I want us to make a pair of two-handed hedge shears for home gardeners who shape box and privet by hand and find powered trimmers too crude. They work in quick strokes for an hour at a time, so keep it under 900 g and no longer than 650 mm shut. I'd like at least 180 mm of usable edge and a swing of 70 degrees or more. It should trim soft tips and also get through the odd green stem of 10 mm. When the shears lie flat on top of a hedge, the middle of each hand should sit at least 30 mm above the cut. With the blades shut there must be 60 mm or more between the grips, because people do bang their knuckles.

People will lean on it. Assume a hand's full force, 200 N at the middle of each grip, and nothing may bend. It will get wet, sticky with sap and left in damp sheds. Owners should be able to take the blades off for grinding, or fit new ones, with ordinary household tools, and any replacement blade must fit any pair we've sold. Shops hang these on 6 mm pegs, so it has to hang too.

We'd sell about 20,000 a year at around 35 euros, which leaves roughly 9 euros to make one. We're a garden-tool forge. There is money for proper tooling, but I don't want to pay for left and right versions of anything without a good reason. Our hardening line stops at 52 HRC, and nobody on the assembly bench has time to hand-fit parts.

---

**What the hands and the hedge ask for**

There are two load cases. Normal trimming is about 70 N on each grip, many times a minute. Abuse is 200 N on each grip, with a stem anywhere along the edge or with the blades shut on nothing. The tool must also stay light, keep the hands off the hedge and accept any spare blade.

**1. A plain crossed lever**

Two levers cross at one pivot. The middle of the palm is about 265 mm from the pivot and the tip is 221 mm ahead of it. The force ratio is 265/221 = 1.2 at the tip and 265/50 = 5.3 at 50 mm, so 70 N in the hand gives about 370 N on a thick stem.

- A geared or linked lever would cut thicker wood, but it adds pivots and parts that a 9 euro tool can't carry.
- Longer handles, up to the 650 mm limit, would add about 27 percent leverage. They would also move each hand 27 percent further in every stroke, which is wrong for quick trimming.

**2. Cranked handles, at the price of a second arm**

With straight handles one forging could serve both sides, but the hands would lie level with the cut. Each handle therefore bends up 10 degrees, starting 54 mm behind the pivot, which lifts the middle of the grip 35 mm. One arm bends toward its blade and the other away from it, so there are two arms and two pairs of dies. Blade, grip, pad and bumper are the same on both sides.

**3. Aluminium arms with separate steel blades**

A one-piece steel half needs no blade joint, but then a worn blade means a new half. Steel arms of this shape would weigh 2.9 times as much as aluminium ones and take the tool past 900 g. The arms are forged 6061-T6, 17 mm thick behind the head, with three pockets in each face, two of them pierced.

At 200 N the narrowest part of the tang carries 200 N x 0.10 m = 20 N·m. Its section modulus is about 190 mm³, so the stress is about 105 MPa against a yield of 240 MPa.

**4. Blades that fit without fitting**

Screws alone would be a poor location. With 0.25 mm of play round each and 48 mm between them, the blade could rock 0.6 degrees, or 2.3 mm at the tip. Instead the heel bears on the arm's seat with two opposed ground flats, each 8 mm long and 26 mm apart along the blade.

- The hand torque is 200 N x 0.265 m = 53 N·m. Over 26 mm that is 2.0 kN on each flat, and over 8 x 2.5 mm of wall it is 102 MPa.
- The heel is ground to 20.75 ±0.005 mm and the seat milled to 20.80 ±0.02 mm, so any blade enters any arm. The tightest pair has 0.025 mm of play, so these sizes must hold after anodising and lacquering.
- Two M4 screws only hold the blade down. Their heads lie 0.2 mm below the sliding face, so the other blade passes over them.

**5. Edges that touch where they cut**

Each blade is 3 mm C75 spring steel, hardened to the line's limit of 52 HRC. A 16 degree bevel, 9.6 mm wide, keeps it slim, and the edge itself is honed to 25 degrees for strength. Each blade is bowed toward its twin from 40 mm out, reaching 2.5 mm at the tip when free. The pair then presses together where the edges cross.

**6. A pivot that keeps its setting**

A plain nut on a rigid stack goes slack with the first wear. Here two disc springs in series are squeezed 0.3 mm in total and press with about 600 N. After 0.1 mm of wear about 600 x 0.2/0.3 = 400 N remains.

- Only the blades bear on the bolt's 9.94 mm shoulder, in 10 mm bores. The arms have clearance, so they don't compete with the blades for location.
- Two flats key the bolt to the upper arm. Strokes can't unwind the nut, and one 13 mm spanner undoes it.
- The lower arm slides on a nylon washer.

**7. Ends of the stroke**

Two rubber bumpers meet on the centreline, 101 mm behind the pivot, just as the edges have crossed at the tips. There are 7 mm of rubber ahead of each metal peg. The inner corners of the arms' steps are milled back 5 degrees so that metal doesn't meet first in a hard stroke. On opening, a flat on each head meets the other arm's step at 85 degrees.

**8. Grip and hanging**

A polypropylene grip is moulded round a waisted tang, which locks it against twisting and pulling off. A soft pad covers the palm side. The hanging slot, 8.6 x 21 mm, passes through an eye in the tang.

**How the pieces are made**

- Arms: drop forged, trimmed, solution treated, aged, milled at seat and steps, drilled, tapped, anodised. Forging asks for draft, rounded edges and milling stock on the head.
- Blades: blanked, bowed, counterbored while soft, hardened, ground, lacquered. Pads on the heel carry 0.4 mm of stock for the flats.
- Grip and pad: injection moulded in two shots. Pins hold the tang during the first, and the pad fills their holes.
- Bumper: compression moulded EPDM. Cap: injection moulded LDPE.
- Pivot bolt and thrust washer: cold headed and zinc plated, with the bolt also hardened and its shoulder ground.
- Bought: blade screws, M10 nylon washer, disc springs, M8 lock nut.

**Order of assembly**

1. Mould grip and pad onto each finished arm, then push on the bumper.
2. Lay each blade in its seat with a bolt through the bore as a pin. Press it back against the flats and drive two screws.
3. Pass the greased bolt up through the nylon washer and the lower half.
4. Lay on the upper half, with its slot over the bolt's flats.
5. Add thrust washer, two springs and nut. Tighten a quarter turn past first contact.
6. Cycle, make a trial cut and snap on the cap.

**Check against the brief**

- Under 650 mm shut: met, about 578 mm.
- Under 900 g: met. The specified mass is 750 g, and a sum of the pieces comes nearer 790 g.
- 180 mm of edge: met, about 200 mm.
- 70 degree swing: met, 85.
- Soft tips and 10 mm green stem: to be tested.
- Hands 30 mm up: met, 35 mm at mid-grip.
- 60 mm between grips: met at rest, 79 mm at the narrowest. A 200 N squeeze of the bumpers is estimated to bring the gap to as little as 63 mm, near the rear of the grips, still to be tested. The arms' own flex takes a few millimetres more, so 60 mm isn't shown at full force: work out both together and, if short, stiffen the bumpers.
- 200 N at mid-grip: met by sum. The arm sees about 105 MPa. With a stem at the tip the blade sees about 160 MPa beside the pivot (240 N x 0.21 m over about 320 mm³), far below the tensile strength of about 1,800 MPa at 52 HRC.
- Wet and sap: to be tested. The pivot has no seal; cap and grease only hinder dirt, and a reground edge needs oil.
- Household tools, any blade: met, with a 13 mm spanner and a cross-head screwdriver.
- 6 mm peg: met, 8.6 mm slot.
- 9 euros: not costed; pieces and assembly have to be priced at 20,000 a year before release. The shared blade, grip, pad and bumper, the plain lever and the standard pivot parts serve it.

Known trade-off: at 52 HRC the edge needs grinding sooner than a harder one would. Two more points stay open. On opening, only screw friction holds the blade against its flats, so a tightening torque that keeps it there must be worked out. The cap hangs on a bead that catches just 0.3 mm, which must be deepened if the cap comes off in trials.

design.py (build123d, millimetres) builds the pieces and their assembly, and ends with product, the parts list, where each made piece names the folder of its shop programs. Its other words: bodies: what moves as one, the first standing still; joins: how the copies of a body hold; joints: a tree, each at 0 in the pose drawn; holds_by: the pair that keeps a setting, or hand, or load; stops: copies that meet at the end of a range; order: each copy with the way it comes from, and how far; show: about six seconds of the product at work; stands: false if it is held, hung or bolted down; yearly: how many are made in a year; spec: the ratings, loads, sizes and flows of such a product.

FILE: design.py
"""Hedge shears: two halves, one turned over, cross at a sprung pivot; both handles are cranked up from the blades.

The pieces of a half are drawn shut: pivot at the origin, blade along +y, sliding face at z = 0.
Grip, pad and bumper fit either arm; grip and pad are drawn as they would lie without the crank.
"""
from functools import cache
from math import degrees, radians, sqrt, tan

from build123d import *


OPEN, FULL_OPEN = 24, 85

# Blade
BLADE_T = 3
BLADE_LENGTH, TIP_R = 221, 2
BELLY_Y = 55  # where edge and back lie furthest apart
EDGE_X, EDGE_R = 17.4, 860
BACK_X, BACK_R = -21, 760
BEVEL, HONE, LAND = 16, 25, 0.25  # the wide bevel leaves a land, which is honed to the edge
SCREWS = [(-14.7, 34), (-9, -13.5)]
BOW_Y, BOW = 40, 2.5  # when free, each blade curves from here toward its twin, by so much at the tip

# Two opposed flats, ground on pads of the heel, locate the blade in its seat and carry the torque of the cut; the rest stands clear
FRONT_FLAT, REAR_FLAT, HEEL_END = -16.8, 4, -27.8  # x of the seat's walls, whose distance holds +-0.02; y
HEEL_PLAY, FLAT_STOCK = 0.05, 0.4  # the heel is ground so much under the seat, +-0.005, through the broken part of the blanked edge
FLATS = [(FRONT_FLAT + HEEL_PLAY / 2, 4, -1), (REAR_FLAT - HEEL_PLAY / 2, -22, 1)]  # x, y of the middle, the way it faces
FLAT_RUN = 14  # a flat with the wheel's run-out at both ends
FRONT_PAD, REAR_PAD = (x + way * FLAT_STOCK for x, _, way in FLATS)
HEEL = [(-25, 34, 0), (-17.3, 26.5, 4), (-16.2, 9.5, 3), (FRONT_PAD, 7.5, 3), (FRONT_PAD, 1, 3), (-16.2, -1, 3), (-15.5, -17, 6),
        (-7.4, HEEL_END, 6), (REAR_PAD, HEEL_END, 3.8), (REAR_PAD, -18.5, 3), (3.4, -16.5, 3), (3.4, -9.8, 4),
        (30, 3, 0)]  # x, y, radius, as blanked
SEAT = [(-25.5, 33.8, 0), (-17.8, 26.3, 4.5), (FRONT_FLAT, 9, 20), (FRONT_FLAT, -16.5, 6.5),
        (-7.9, HEEL_END - 0.5, 6.5), (REAR_FLAT, HEEL_END - 0.5, 2.5), (REAR_FLAT, -10, 4.5), (30, 2.5, 0)]

# Arm
CRANK, CRANK_Y, CRANK_L = 10, -54, 14  # lifts the knuckles off the hedge: degrees, start and length of the bend
CRANK_R = CRANK_L / radians(CRANK)
INWARD, OUTWARD = -1, 1  # the lower arm is cranked toward its inner face, the upper one toward its outer face
ARM_Z = 8.5  # half the thickness
ARM_SIDE = [(60, 0), (60, ARM_Z), (-25, ARM_Z, 400), (-195, 4.5, 400), (-306, 4.5, 100), (-370, 1.5), (-370, 0)]  # y, z, radius
DRAFT, ARM_EDGE_R = 8, 1.5
BOSS_X, BOSS_Y, BOSS_W = 17.5, -102, 18
TANG = [(44.5, -160, 10), (50.3, -206, 80), (49.3, -233, 40), (52, -256, 60), (46, -295, 30), (45.2, -330, 60), (50.5, -355, 6),
        (62.5, -355, 6), (66.5, -320, 100), (67.5, -255, 300), (60.5, -185, 300), (54.3, -146, 10)]  # waisted, to lock the grip on
ARM = [(54.8, -134, 5), (44.5, -84, 400), (16.5, 7, 80), (-20.7, 48, 3.5), (-20.7, 10, 150), (-22.7, -13, 10),
       (5, -49, 150), (22, -85, 8), (BOSS_X, BOSS_Y + BOSS_W / 2, 3), (BOSS_X, BOSS_Y - BOSS_W / 2, 3),
       (30.5, -113, 11), (38.8, -148.5, 5), *TANG]
POCKET_DRAFT, POCKET_BLEND = 35, 1
POCKETS = [  # corner centres, radius at the floor, height of the floor, radius of the window
    ([(20.5, -40), (15.3, -47.5), (26.2, -71.5)], 2.2, 3, 0),
    ([(33.2, -88.5), (30, -101), (36, -102.5)], 4.1, 1.5, 2.8),
    ([(42.3, -121), (44, -131)], 3.2, 1.5, 2.3)]
EYE_W, EYE_L, EYE_R = 13.5, 27, 6  # in the tang, round the hanging slot
STEP = [(21.5, -17), (1.5, -44.5)]  # foot of the step in the inner face
STEP_WALL, STEP_RUN, STEP_R = 2.5, 5.5, 10
EASE, EASE_L = 5, 17  # the step's inner corner is milled back, by degrees over a length, so that only the bumpers end a hard stroke
STOP_X, STOP_Y, STOP_R = 20.35, (17, 28), 6  # milled flat on the lip, which meets a flat on the other arm's step
HEAD_RELIEF, MILL_STOCK = 0.5, 1  # the heads clear each other

# Grip and pad
GRIP = [  # y, inner x, outer x, half the thickness
    (-134, 36.3, 55.5, 8.3), (-152, 39.2, 59.2, 8.3), (-170, 41.8, 62.3, 8.4), (-188, 44.3, 65.2, 8.6),
    (-204, 46.1, 67.2, 8.9), (-216, 46.7, 68.5, 9.2), (-225, 45.9, 69.4, 9.4), (-234, 45, 70.2, 9.6),
    (-243, 46.9, 70.9, 9.7), (-253, 47.7, 71.6, 9.8), (-266, 46.4, 72.2, 9.9), (-282, 43.6, 72.6, 10),
    (-300, 42.2, 72.3, 9.4), (-318, 42.8, 71.1, 8.3), (-334, 44.5, 69.5, 7.2), (-346, 47, 67.3, 6),
    (-354, 49.8, 64.5, 4.6), (-359, 52.8, 61.7, 2.8), (-361, 55.8, 58.8, 0.9)]
FULLNESS = 2.8  # of the section: 2 is an ellipse
MOUTH = [(20, -179, 0), (54, -135.5, 1.5), (90, -150, 0)]
SLOT_AT, SLOT_W, SLOT_L = (55.2, -330), 8.6, 21  # hanging slot
SLOT_R, SLOT_DRAFT, SLOT_EDGE_R = 3, 2, 1
PAD = [(80, -190, 0), (64.8, -192.3, 2), (54, -205, 9), (55.7, -221, 40), (52.5, -234, 7), (60, -250, 38), (54.5, -274, 100),
       (48, -290.5, 7), (68.3, -330, 2), (80, -332, 0)]
PAD_SUNK, PAD_PROUD = 1.4, 0.6
PINS = [(58.3, -212), (62, -258), (62, -305)]  # the grip's mould holds the tang here, in dimples; the pad fills the holes
PIN_W, PIN_L, PIN_H, PIN_TIP_Z, PIN_DRAFT = 1.5, 4, 8, 3.7, 10
CELL, GROOVE_W, GROOVE_DEPTH = 5.7, 0.8, 0.4  # honeycomb
COMB_AT, COMB_R, COMB_ROWS, COMB_CELLS, COMB_START = (67, -280), 600, 7, 13, -3.6  # its rows follow the back of the grip

# Bumper, on a barbed peg of the boss
BUMPER_FOOT_D, BUMPER_WAIST_D, BUMPER_TIP_D = 21, 14, 11
BUMPER_RIM, BUMPER_FLARE = 1.5, 7
RINGS, RING_R = (10.5, 13, 15.5), 0.3
SADDLE = 1  # the foot straddles the drafted boss, so that it neither rocks nor turns
PEG_D, BARB_D, PEG_NECK, PEG_L = 8.5, 9.7, 2.5, 10.5
SOCKET_D = 7.9  # plain, and stretched over the peg; the barb bites into it

# Pivot: the blades alone bear on the greased shoulder. The bolt is keyed to the upper arm, so nothing turns under
# the nut; the lower arm slides on a nylon washer under the head
BORE_D, PIVOT_PLAY, ARM_HOLE_D = 10, 0.06, 10.5
SLIDE_D, SLIDE_T = 20, 2  # M10 nylon washer
BOLT_Z = -ARM_Z - SLIDE_T
THREAD_D, PITCH, BOLT_L, SHOULDER_L, THREAD_FROM = 8, 1.25, 33, 18, 19.5
BOLT_HEAD_D, BOLT_HEAD_H = 18, 3
KEY_AF, KEY_FROM, KEY_PLAY, KEY_R = 8, 12.5, 0.3, 2  # two flats on the shoulder, in a slot of the upper arm
WASHER_BORE, WASHER_D, WASHER_T = 8.4, 15.6, 2.4
RIM_D, RIM_T = 17, 0.8  # of the thrust washer; the cap snaps under it
SPRING_D, SPRING_BORE, SPRING_T, SPRING_FREE = 16, 8.2, 0.9, 1.25  # DIN 2093 A16 disc springs, two in series
SPRING_H = SPRING_FREE - 0.15  # 600 N; the nut can give another 0.4 before they are flat
SPRING_Z = ARM_Z + WASHER_T + SPRING_H  # where their rims meet
NUT_AF, NUT_HEX_H, NUT_H = 13, 5.5, 8  # DIN 985 M8
CAP_D, CAP_TOP_D, CAP_H, CAP_WALL = 19.5, 17.5, 16.5, 1.3
DISH_D, DISH_DEPTH = 12.5, 0.8
CAP_PLAY, BEAD_CATCH, BEAD_LAND = 0.05, 0.3, 0.3  # the skirt stretches as its bead passes the rim

# Blade screws: M4x6 with an extra-low head. They have play in hole and counterbore, and only hold the blade down
SCREW_D, SCREW_PITCH, SCREW_L, SCREW_HEAD_D, SCREW_HEAD_H = 4, 0.7, 6, 7, 1.5
SCREW_HOLE_D, SCREW_SUNK, THREAD_CHAMFER = 4.5, 0.2, 0.2
SINK_D, SINK_DEPTH = 8.8, SCREW_HEAD_H + SCREW_SUNK

STANDING = (Align.CENTER, Align.CENTER, Align.MIN)
STEP_WAY = (Vector(STEP[0]) - Vector(STEP[1])).normalized()
ACROSS_STEP = Plane(STEP[0], x_dir=(STEP_WAY.Y, -STEP_WAY.X), z_dir=STEP_WAY)  # x toward the grip, y out of the inner face
ACROSS_EASE = Plane(Location(ACROSS_STEP) * Pos(Z=EASE_L - (Vector(STEP[0]) - Vector(STEP[1])).length) * Rot(Y=-EASE))
ACROSS_STOP = Plane(Rot(Z=-FULL_OPEN) * Pos(STOP_X, 0) * Rot(X=-90))


def outline(corners):
    """A face through corners (x, y) or (x, y, radius)."""
    with BuildSketch() as sketch:
        Polygon(*[c[:2] for c in corners], align=None)
        for x, y, *radius in corners:
            if any(radius):
                fillet(sketch.vertices().sort_by_distance((x, y))[0], *radius)
    return sketch.face()


def rounded(centres, radius):
    """The slot or round-cornered triangle about two or three centres."""
    with BuildSketch() as sketch:
        if len(centres) == 2:
            SlotArc(Edge.make_line(*centres), 2 * radius)
        else:
            add(outline(centres))
            offset(amount=radius)
    return sketch.face()


def blade_side(corners):
    """All that lies on the blade's side of the heel, or of the seat's wall."""
    return outline([*corners, (corners[-1][0], BLADE_LENGTH), (corners[0][0], BLADE_LENGTH)])


def blade_blank():
    with BuildSketch() as blank:
        add(blade_side(HEEL))
        with Locations((EDGE_X - EDGE_R, BELLY_Y)), Locations(Rot(Z=180)):
            Circle(EDGE_R, mode=Mode.INTERSECT)
        with Locations((BACK_X + BACK_R, BELLY_Y)):
            Circle(BACK_R, mode=Mode.INTERSECT)
        ends = [blank.vertices().sort_by_distance(end[:2])[0] for end in (HEEL[0], HEEL[-1])]
        fillet(ends + blank.vertices().group_by(Axis.Y)[-1], TIP_R)
    return blank.face()


def make_blade():
    with BuildPart() as blade:  # drawn without its bow, as its twin presses it flat
        extrude(blade_blank(), BLADE_T, dir=(0, 0, 1))
        for angle, z in ((BEVEL, LAND), (HONE, 0)):
            rise = tan(radians(angle))
            with BuildSketch(Plane.XZ.offset(-BELLY_Y)):
                add(outline([(EDGE_X + 1, z - rise), (EDGE_X + 1, z + BLADE_T), (EDGE_X - BLADE_T / rise, z + BLADE_T)]))
            revolve(axis=Axis((EDGE_X - EDGE_R, BELLY_Y, 0), (0, 0, 1)), mode=Mode.SUBTRACT)
        with BuildSketch(), Locations([(x + way * FLAT_STOCK, y) for x, y, way in FLATS]):
            Rectangle(2 * FLAT_STOCK, FLAT_RUN)
        extrude(amount=BLADE_T, mode=Mode.SUBTRACT)
        Hole(BORE_D / 2)
        with Locations(*SCREWS), Locations(Rot(X=180)):
            CounterBoreHole(SCREW_HOLE_D / 2, SINK_D / 2, SINK_DEPTH)
    return blade.part


def peg_profile():
    """Half the section of the barbed peg: radius, height."""
    neck, barb = PEG_D / 2, BARB_D / 2
    return outline([(0, -2), (neck, -2), (neck, PEG_NECK), (barb, PEG_NECK + 0.5), (barb, PEG_NECK + 1.5), (neck - 0.5, PEG_L - 0.5, 1), (0, PEG_L)])


def support_pins():
    with BuildPart() as pins:
        with BuildSketch(Plane.XY.offset(PIN_TIP_Z)), Locations(*PINS):
            SlotOverall(PIN_L, PIN_W, rotation=90)
        extrude(amount=PIN_H, taper=-PIN_DRAFT)
        mirror(about=Plane.XY)
    return pins.part


def cranked(way, share=1):
    """Where the crank takes what lies that share of the way through its bend, or behind it."""
    centre = Pos(0, CRANK_Y, way * CRANK_R)
    return centre * Rot(X=-way * share * CRANK) * centre.inverse() * Pos(Y=share * CRANK_L)


@cache
def arm_form():
    """The shape that both arms share, before the crank, with stock on the inner face of the head."""
    with BuildPart() as arm:
        extrude(outline(ARM), ARM_Z + 1, dir=(0, 0, 1))
        draft(arm.faces().sort_by(Axis.Z)[1:-1], Plane.XY, DRAFT)
        with BuildSketch(Plane.YZ):
            add(outline(ARM_SIDE))
        extrude(amount=100, both=True, mode=Mode.INTERSECT)
        top = arm.faces().filter_by(lambda face: face.normal_at().Z > 0.9).edges()
        fillet([e for e in top if top.count(e) == 1], ARM_EDGE_R)
        for centres, radius, floor, window in POCKETS:
            flare = ARM_Z * tan(radians(POCKET_DRAFT))
            extrude(Pos(Z=floor + ARM_Z) * rounded(centres, radius + flare), ARM_Z, dir=(0, 0, -1), taper=POCKET_DRAFT, mode=Mode.SUBTRACT)
            fillet([e for e in arm.edges(Select.LAST) if e.bounding_box().size.Z < 2], POCKET_BLEND)
            if window:
                extrude(Pos(Z=floor) * rounded(centres, window), floor, dir=(0, 0, -1), taper=DRAFT, mode=Mode.SUBTRACT)
        with BuildSketch(Pos(*SLOT_AT, ARM_Z)):
            RectangleRounded(EYE_W, EYE_L, EYE_R)
        extrude(amount=-ARM_Z, taper=DRAFT, mode=Mode.SUBTRACT)
        mirror(about=Plane.XY)
        with BuildSketch(ACROSS_STEP):
            with BuildLine():
                ramp = RadiusArc((0, STEP_WALL), (STEP_RUN, ARM_Z + 0.2), STEP_R)
                Polyline(ramp @ 1, (-100, ARM_Z + 0.2), (-100, MILL_STOCK - HEAD_RELIEF), (-2, MILL_STOCK - HEAD_RELIEF), ramp @ 0)
            make_face()
        extrude(amount=100, both=True, mode=Mode.SUBTRACT)
        with BuildSketch(Pos(BOSS_X, BOSS_Y) * Rot(Z=90)):
            add(peg_profile())
        revolve(axis=Axis((0, BOSS_Y, 0), (1, 0, 0)))
    return arm.part


@cache
def arm_forging(way):
    """An arm as trimmed: the head, the bend and the handle."""
    cuts = {share: Plane.XZ.offset(share * CRANK_L - CRANK_Y) for share in (0, 0.5, 1)}
    sections = [cranked(way, share) * arm_form().split(cut).faces().sort_by(Axis.Y)[-1] for share, cut in cuts.items()]
    with BuildPart() as arm:
        add(arm_form().split(cuts[0], Keep.BOTTOM))
        loft(sections)
        add(cranked(way) * (arm_form().split(cuts[1]) - support_pins()))
    return arm.part


def arm_milled(way):
    with BuildPart() as arm:
        add(arm_forging(way))
        with BuildSketch(ACROSS_STEP, ACROSS_EASE, ACROSS_STOP), Locations((0, -HEAD_RELIEF)):
            Rectangle(100, ARM_Z, align=(Align.MAX, Align.MIN))
        extrude(amount=100, both=True, mode=Mode.SUBTRACT)
        for cut in (blade_side(SEAT), rounded([(-STOP_X - STOP_R, y) for y in STOP_Y], STOP_R)):
            extrude(cut, BLADE_T, dir=(0, 0, 1), mode=Mode.SUBTRACT)
        with Locations((0, 0, ARM_Z)), Locations(*SCREWS):  # M4
            CounterSinkHole(SCREW_D / 2, SCREW_D / 2 + THREAD_CHAMFER, counter_sink_angle=90)
    return arm.part


def make_arm():
    with BuildPart() as arm:
        add(arm_milled(INWARD))
        Hole(ARM_HOLE_D / 2)
    return arm.part


def make_keyed_arm():
    with BuildPart() as arm:
        add(arm_milled(OUTWARD))
        with BuildSketch():
            RectangleRounded(ARM_HOLE_D, KEY_AF + KEY_PLAY, KEY_R)
        extrude(amount=ARM_Z, mode=Mode.SUBTRACT)
    return arm.part


@cache
def grip_form(grow=0):
    """The smooth body of the grip; grown or shrunk, the stretch of it that bears the pad."""
    sections = []
    for y, inner, outer, half in GRIP[2:-3] if grow else GRIP:
        ways = [Vector(-1, 0).rotate(Axis.Z, angle) for angle in range(0, 361, 30)]
        unit = [w / (abs(w.X) ** FULLNESS + abs(w.Y) ** FULLNESS) ** (1 / FULLNESS) for w in ways]
        points = [((inner + outer) / 2 + u.X * ((outer - inner) / 2 + grow), y, u.Y * (half + grow)) for u in unit]
        sections.append(Wire(Edge.make_spline(points, [Vector(0, 0, points[1][2])] * 2, parameters=list(range(13)), scale=False)))
    return Solid.make_loft(sections)


def pad_zone():
    return Solid.extrude(Pos(Z=-20) * outline(PAD), (0, 0, 40))


@cache
def grip_recessed():
    """The grip with its mouth, slot and recess for the pad, still solid."""
    with BuildPart() as grip:
        add(grip_form())
        extrude(outline([*MOUTH, (MOUTH[-1][0], -400), (MOUTH[0][0], -400)]), 20, both=True, mode=Mode.INTERSECT)
        for z in (-10, 0, 10):
            flare = abs(z) * tan(radians(SLOT_DRAFT))
            with BuildSketch(Pos(*SLOT_AT, z)):
                RectangleRounded(SLOT_W + 2 * flare, SLOT_L + 2 * flare, SLOT_R + flare)
        loft(ruled=True, mode=Mode.SUBTRACT)
        fillet([e for rim in grip.faces().sort_by(SortBy.AREA)[-1].inner_wires() for e in rim.edges()], SLOT_EDGE_R)
        add(pad_zone() - grip_form(-PAD_SUNK), mode=Mode.SUBTRACT)
    return grip.part


def make_grip():
    with BuildPart() as grip:
        add(grip_recessed())
        add(arm_form(), mode=Mode.SUBTRACT)
        add(support_pins(), mode=Mode.SUBTRACT)
    return grip.part


@cache
def pad_outside():
    """The pad with its honeycomb, still solid."""
    step = degrees(CELL * sqrt(3) / COMB_R)
    cells = [Pos(COMB_AT[0] - COMB_R, COMB_AT[1]) * Rot(Z=COMB_START + (k + row % 2 / 2) * step) * Pos(COMB_R - row * CELL / 2, 0)
             for row in range(COMB_ROWS) for k in range(COMB_CELLS - row % 2)]
    zone = outline(PAD)
    with BuildPart() as grooves:
        with BuildSketch(Plane.XY.offset(-15)), Locations([c for c in cells if zone.distance_to(c.position) < CELL / 2]):
            RegularPolygon((CELL + GROOVE_W) / 2, 6, major_radius=False, rotation=30)
            RegularPolygon((CELL - GROOVE_W) / 2, 6, major_radius=False, rotation=30, mode=Mode.SUBTRACT)
        extrude(amount=30)
        add(grip_form(PAD_PROUD - GROOVE_DEPTH), mode=Mode.SUBTRACT)
    with BuildPart() as pad:
        add(grip_form(PAD_PROUD))
        add(pad_zone(), mode=Mode.INTERSECT)
        add(grooves.part, mode=Mode.SUBTRACT)
    return pad.part


def make_pad():
    with BuildPart() as pad:
        add(pad_outside())
        add(grip_form(-PAD_SUNK), mode=Mode.SUBTRACT)
        add(support_pins() & grip_form(-PAD_SUNK / 2))
    return pad.part


def make_bumper():
    with BuildPart() as bumper:
        with BuildSketch(Plane.XZ) as section:
            with BuildLine():
                cone = Line((BUMPER_TIP_D / 2, BOSS_X), (BUMPER_WAIST_D / 2, BUMPER_FLARE))
                flare = TangentArc(cone @ 1, (BUMPER_FOOT_D / 2, BUMPER_RIM), tangent=cone % 1)
                Polyline(flare @ 1, (BUMPER_FOOT_D / 2, -SADDLE), (0, -SADDLE), (0, BOSS_X), cone @ 0)
            make_face()
            fillet(section.vertices().sort_by_distance(cone @ 0)[0], 1)
            with Locations([cone @ ((BOSS_X - z) / (BOSS_X - BUMPER_FLARE)) for z in RINGS]):
                Circle(RING_R)
            add(outline([(0, -SADDLE), (SOCKET_D / 2, -SADDLE), (SOCKET_D / 2, PEG_L, 1), (0, PEG_L)]), mode=Mode.SUBTRACT)
        revolve(axis=Axis.Z)
        with BuildSketch(Plane.XZ):
            add(outline([(0, 0), *[(side * SADDLE / tan(radians(DRAFT)), -SADDLE) for side in (-1, 1)]]))
        extrude(amount=BUMPER_FOOT_D, both=True, mode=Mode.SUBTRACT)
    return bumper.part


def bolt_profile(shoulder_d, thread_d):
    """Radius and height, from the middle of the head to the tip."""
    head, run_out = BOLT_HEAD_D / 2, (THREAD_D - 0.65 * PITCH) / 2
    return [(0, -BOLT_HEAD_H), (head - 3, -BOLT_HEAD_H), (head, -BOLT_HEAD_H / 2), (head, 0), (shoulder_d / 2, 0),
            (shoulder_d / 2, SHOULDER_L - 0.5), (run_out, SHOULDER_L + 0.5), (run_out, THREAD_FROM - 0.3),
            (thread_d / 2, THREAD_FROM), (thread_d / 2, BOLT_L - 0.6), (run_out - 0.3, BOLT_L), (0, BOLT_L)]


def make_pivot_bolt():
    with BuildPart() as bolt:
        with BuildSketch(Plane.XZ):
            add(outline(bolt_profile(BORE_D - PIVOT_PLAY, THREAD_D)))
        revolve(axis=Axis.Z)
        with BuildSketch(Plane.XY.offset(KEY_FROM)):
            Circle(BORE_D)
            Rectangle(BORE_D, KEY_AF, mode=Mode.SUBTRACT)
        extrude(amount=SHOULDER_L + 0.5 - KEY_FROM, mode=Mode.SUBTRACT)
    return bolt.part


def washer_profile(bore):
    """Radius and height, from the bore round the foot and the rim, whose underside slopes at 45 degrees."""
    return [(bore / 2, 0), (WASHER_D / 2, 0), (WASHER_D / 2, WASHER_T - RIM_T - (RIM_D - WASHER_D) / 2),
            (RIM_D / 2, WASHER_T - RIM_T), (RIM_D / 2, WASHER_T), (bore / 2, WASHER_T)]


def make_thrust_washer():
    with BuildPart() as washer:
        with BuildSketch(Plane.XZ):
            add(outline(washer_profile(WASHER_BORE)))
        revolve(axis=Axis.Z)
    return washer.part


def make_cap():
    skirt, bead = RIM_D / 2 + CAP_PLAY, RIM_D / 2 - BEAD_CATCH
    crest, ceiling = WASHER_T - RIM_T - BEAD_CATCH, CAP_H - DISH_DEPTH - CAP_WALL
    outside = [(CAP_D / 2, 0), (CAP_TOP_D / 2, CAP_H, 1.5), (DISH_D / 2, CAP_H, 1),
               (DISH_D / 2 - DISH_DEPTH, CAP_H - DISH_DEPTH, 1), (0, CAP_H - DISH_DEPTH)]
    inside = [(0, ceiling), (CAP_TOP_D / 2 - CAP_WALL + 0.1, ceiling, 0.6), (skirt, WASHER_T),
              (skirt, crest + skirt - bead), (bead, crest), (bead, crest - BEAD_LAND), (skirt + CAP_PLAY, 0)]
    with BuildPart() as cap:
        with BuildSketch(Plane.XZ):
            add(outline(outside + inside))
        revolve(axis=Axis.Z)
    return cap.part


def make_blade_screw():
    with BuildPart() as screw:
        with BuildSketch(Plane.XZ):
            add(outline([(0, SCREW_HEAD_H), (SCREW_HEAD_D / 2, SCREW_HEAD_H, 0.4), (SCREW_HEAD_D / 2, 0),
                         (SCREW_D / 2, 0), (SCREW_D / 2, -SCREW_L, 0.4), (0, -SCREW_L)]))
        revolve(axis=Axis.Z)
        for plane in (Plane.XZ, Plane.YZ):  # cross recess H2
            with BuildSketch(plane):
                add(Pos(Y=SCREW_HEAD_H) * outline([(-2.2, 0), (-0.7, -2.3), (0.7, -2.3), (2.2, 0)]))
            extrude(amount=0.5, both=True, mode=Mode.SUBTRACT)
    return screw.part


def make_slide_washer():
    with BuildPart() as washer:
        Cylinder(SLIDE_D / 2, SLIDE_T, align=STANDING)
        Hole(ARM_HOLE_D / 2)
    return washer.part

def make_disc_spring():
    with BuildPart() as spring:  # as fitted
        with BuildSketch(Plane.XZ):
            add(outline([(SPRING_D / 2, 0), (SPRING_D / 2, SPRING_T), (SPRING_BORE / 2, SPRING_H), (SPRING_BORE / 2, SPRING_H - SPRING_T)]))
        revolve(axis=Axis.Z)
    return spring.part


def make_lock_nut():
    with BuildPart() as nut:
        with BuildSketch():
            RegularPolygon(NUT_AF / 2, 6, major_radius=False)
        extrude(amount=NUT_HEX_H)
        with Locations((0, 0, NUT_HEX_H)):
            Cone(6.1, 5.2, NUT_H - NUT_HEX_H, align=STANDING)
        Hole(THREAD_D / 2)
    return nut.part


PIVOT = Pos(Z=BOLT_HEAD_H - BOLT_Z)
UPPER = PIVOT * Rot(Z=OPEN / 2)
LOWER = PIVOT * Rot(Z=-OPEN / 2) * Rot(Y=180)
HALVES = (LOWER, UPPER)
HANDLES = (LOWER * cranked(INWARD), UPPER * cranked(OUTWARD))

if __name__ == "__main__":
    blade, grip, pad, bumper, screw, spring = make_blade(), make_grip(), make_pad(), make_bumper(), make_blade_screw(), make_disc_spring()
    assembly = Compound(children=[
        LOWER * make_arm(),  # Arm-1
        UPPER * make_keyed_arm(),  # Keyed arm-1
        *[half * blade for half in HALVES],  # Blade
        *[handle * grip for handle in HANDLES],  # Grip
        *[handle * pad for handle in HANDLES],  # Pad
        *[handle * Pos(BOSS_X, BOSS_Y) * Rot(Y=-90) * bumper for handle in HANDLES],  # Bumper
        *[half * Pos(x, y, SINK_DEPTH) * Rot(X=180) * screw for half in HALVES for x, y in SCREWS],  # Blade screw
        LOWER * Pos(Z=ARM_Z) * make_slide_washer(),  # Slide washer-1
        UPPER * Pos(Z=BOLT_Z) * make_pivot_bolt(),  # Pivot bolt-1
        UPPER * Pos(Z=ARM_Z) * make_thrust_washer(),  # Thrust washer-1
        *[UPPER * Pos(Z=SPRING_Z) * Rot(X=turn) * spring for turn in (180, 0)],  # Disc spring
        UPPER * Pos(Z=SPRING_Z + SPRING_H) * make_lock_nut(),  # Lock nut-1
        UPPER * Pos(Z=ARM_Z) * make_cap(),  # Cap-1
    ])

ARMS = ("Arm-1", "Keyed arm-1")
ON_THE_BOLT = ("Thrust washer-1", "Disc spring-1", "Disc spring-2", "Lock nut-1", "Cap-1")


def half_steps(n):
    """The order in which one half goes together."""
    head, handle = Plane(HALVES[n - 1]), Plane(HANDLES[n - 1])
    return [{"put": [ARMS[n - 1]]},
            {"put": [f"Grip-{n}"], "from": -handle.y_dir, "travel": 190},  # moulded round the tang, not slid on
            {"put": [f"Pad-{n}"], "from": handle.x_dir, "travel": 30},  # moulded into the recess, not pushed on
            {"put": [f"Bumper-{n}"], "from": -handle.x_dir, "travel": 20},
            {"put": [f"Blade-{n}"], "from": -head.z_dir, "travel": 20},
            {"put": [f"Blade screw-{2 * n - 1}", f"Blade screw-{2 * n}"], "from": -head.z_dir, "travel": 20}]


product = {
    "name": "Hedge shears",
    "yearly": 20000,
    "pieces": {
        "Arm": {"folder": "arm", "material": "aluminium 6061-T6", "finish": "aluminium"},
        "Keyed arm": {"folder": "keyed_arm", "material": "aluminium 6061-T6", "finish": "aluminium"},
        "Blade": {"folder": "blade", "material": "spring steel", "finish": "steel"},  # C75 carbon strip, clear lacquered
        "Grip": {"folder": "grip", "material": "PP", "finish": "#f25c26 plastic"},
        "Pad": {"folder": "pad", "material": "TPE", "finish": "#48494b plastic"},
        "Bumper": {"folder": "bumper", "material": "rubber EPDM", "finish": "black rubber"},  # 80 Shore A
        "Pivot bolt": {"folder": "pivot_bolt", "material": "bolt steel 23MnB4", "finish": "zinc steel",
                       "threads": [{"male": True, "d": THREAD_D, "pitch": PITCH, "from": [0, 0, THREAD_FROM], "to": [0, 0, BOLT_L]}]},
        "Thrust washer": {"folder": "thrust_washer", "material": "cold-heading steel C10C", "finish": "zinc steel"},
        "Cap": {"folder": "cap", "material": "LDPE", "finish": "#dcdcd2 plastic"},
        "Blade screw": {"bought": "M4x6 extra-low-head screw, head 7 x 1.5, cross recess, 8.8, with locking patch", "material": "steel", "finish": "zinc steel", "grams": 0.9,
                        "threads": [{"male": True, "d": SCREW_D, "pitch": SCREW_PITCH, "from": [0, 0, 0], "to": [0, 0, -SCREW_L]}]},
        "Slide washer": {"bought": "NYLON M10"},
        "Disc spring": {"bought": "DIN 2093 A16 disc spring 16 x 8.2 x 0.9, free height 1.25", "material": "spring steel", "finish": "blackened steel", "grams": 1},
        "Lock nut": {"bought": "DIN 985 M8 lock nut with nylon ring", "material": "steel", "finish": "zinc steel", "grams": 5,
                     "threads": [{"male": False, "d": THREAD_D, "pitch": PITCH, "from": [0, 0, 0], "to": [0, 0, NUT_H]}]},
    },
    "bodies": {"lower half": ["Arm-1"],
               "upper half": ["Keyed arm-1", "Blade-2", "Grip-2", "Pad-2", "Bumper-2", "Blade screw-3", "Blade screw-4", "Pivot bolt-1", *ON_THE_BOLT]},
    "joins": [*[join for n, arm in enumerate(ARMS, 1) for join in
                ([f"Grip-{n}", arm, "overmould"], [f"Pad-{n}", f"Grip-{n}", "overmould"], [f"Bumper-{n}", arm, "press"])],
              ["Cap-1", "Thrust washer-1", "snap"]],
    "joints": [{"name": "open", "type": "hinge", "on": "lower half", "moves": "upper half", "at": PIVOT.position, "axis": [0, 0, 1],
                "range": [-OPEN, FULL_OPEN - OPEN], "holds_by": "hand"}],  # a hard stroke squeezes the bumpers 1 to 4 degrees further
    "stops": [{"joint": "open", "at": -OPEN, "between": ["Bumper-1", "Bumper-2"]},
              {"joint": "open", "at": FULL_OPEN - OPEN, "between": ARMS}],
    "order": [*half_steps(1),
              *[{"put": [copy], "from": [0, 0, -1], "travel": 35} for copy in ("Slide washer-1", "Pivot bolt-1")],
              {"group": "upper", "steps": half_steps(2)},
              *[{"put": [copy], "from": [0, 0, 1], "travel": 35} for copy in ("@upper", *ON_THE_BOLT)]],
    "show": [{"move": {"open": angle}, "seconds": seconds} for angle, seconds in
             ((36, 1.2), (-OPEN, 1), (15, 0.8), (-OPEN, 0.6), (15, 0.8), (-OPEN, 0.6), (0, 1))],
    "stands": False,  # held in both hands
    "spec": {"grams": 750, "loads": [{"joint": "open", "newtons": 200}]},
}
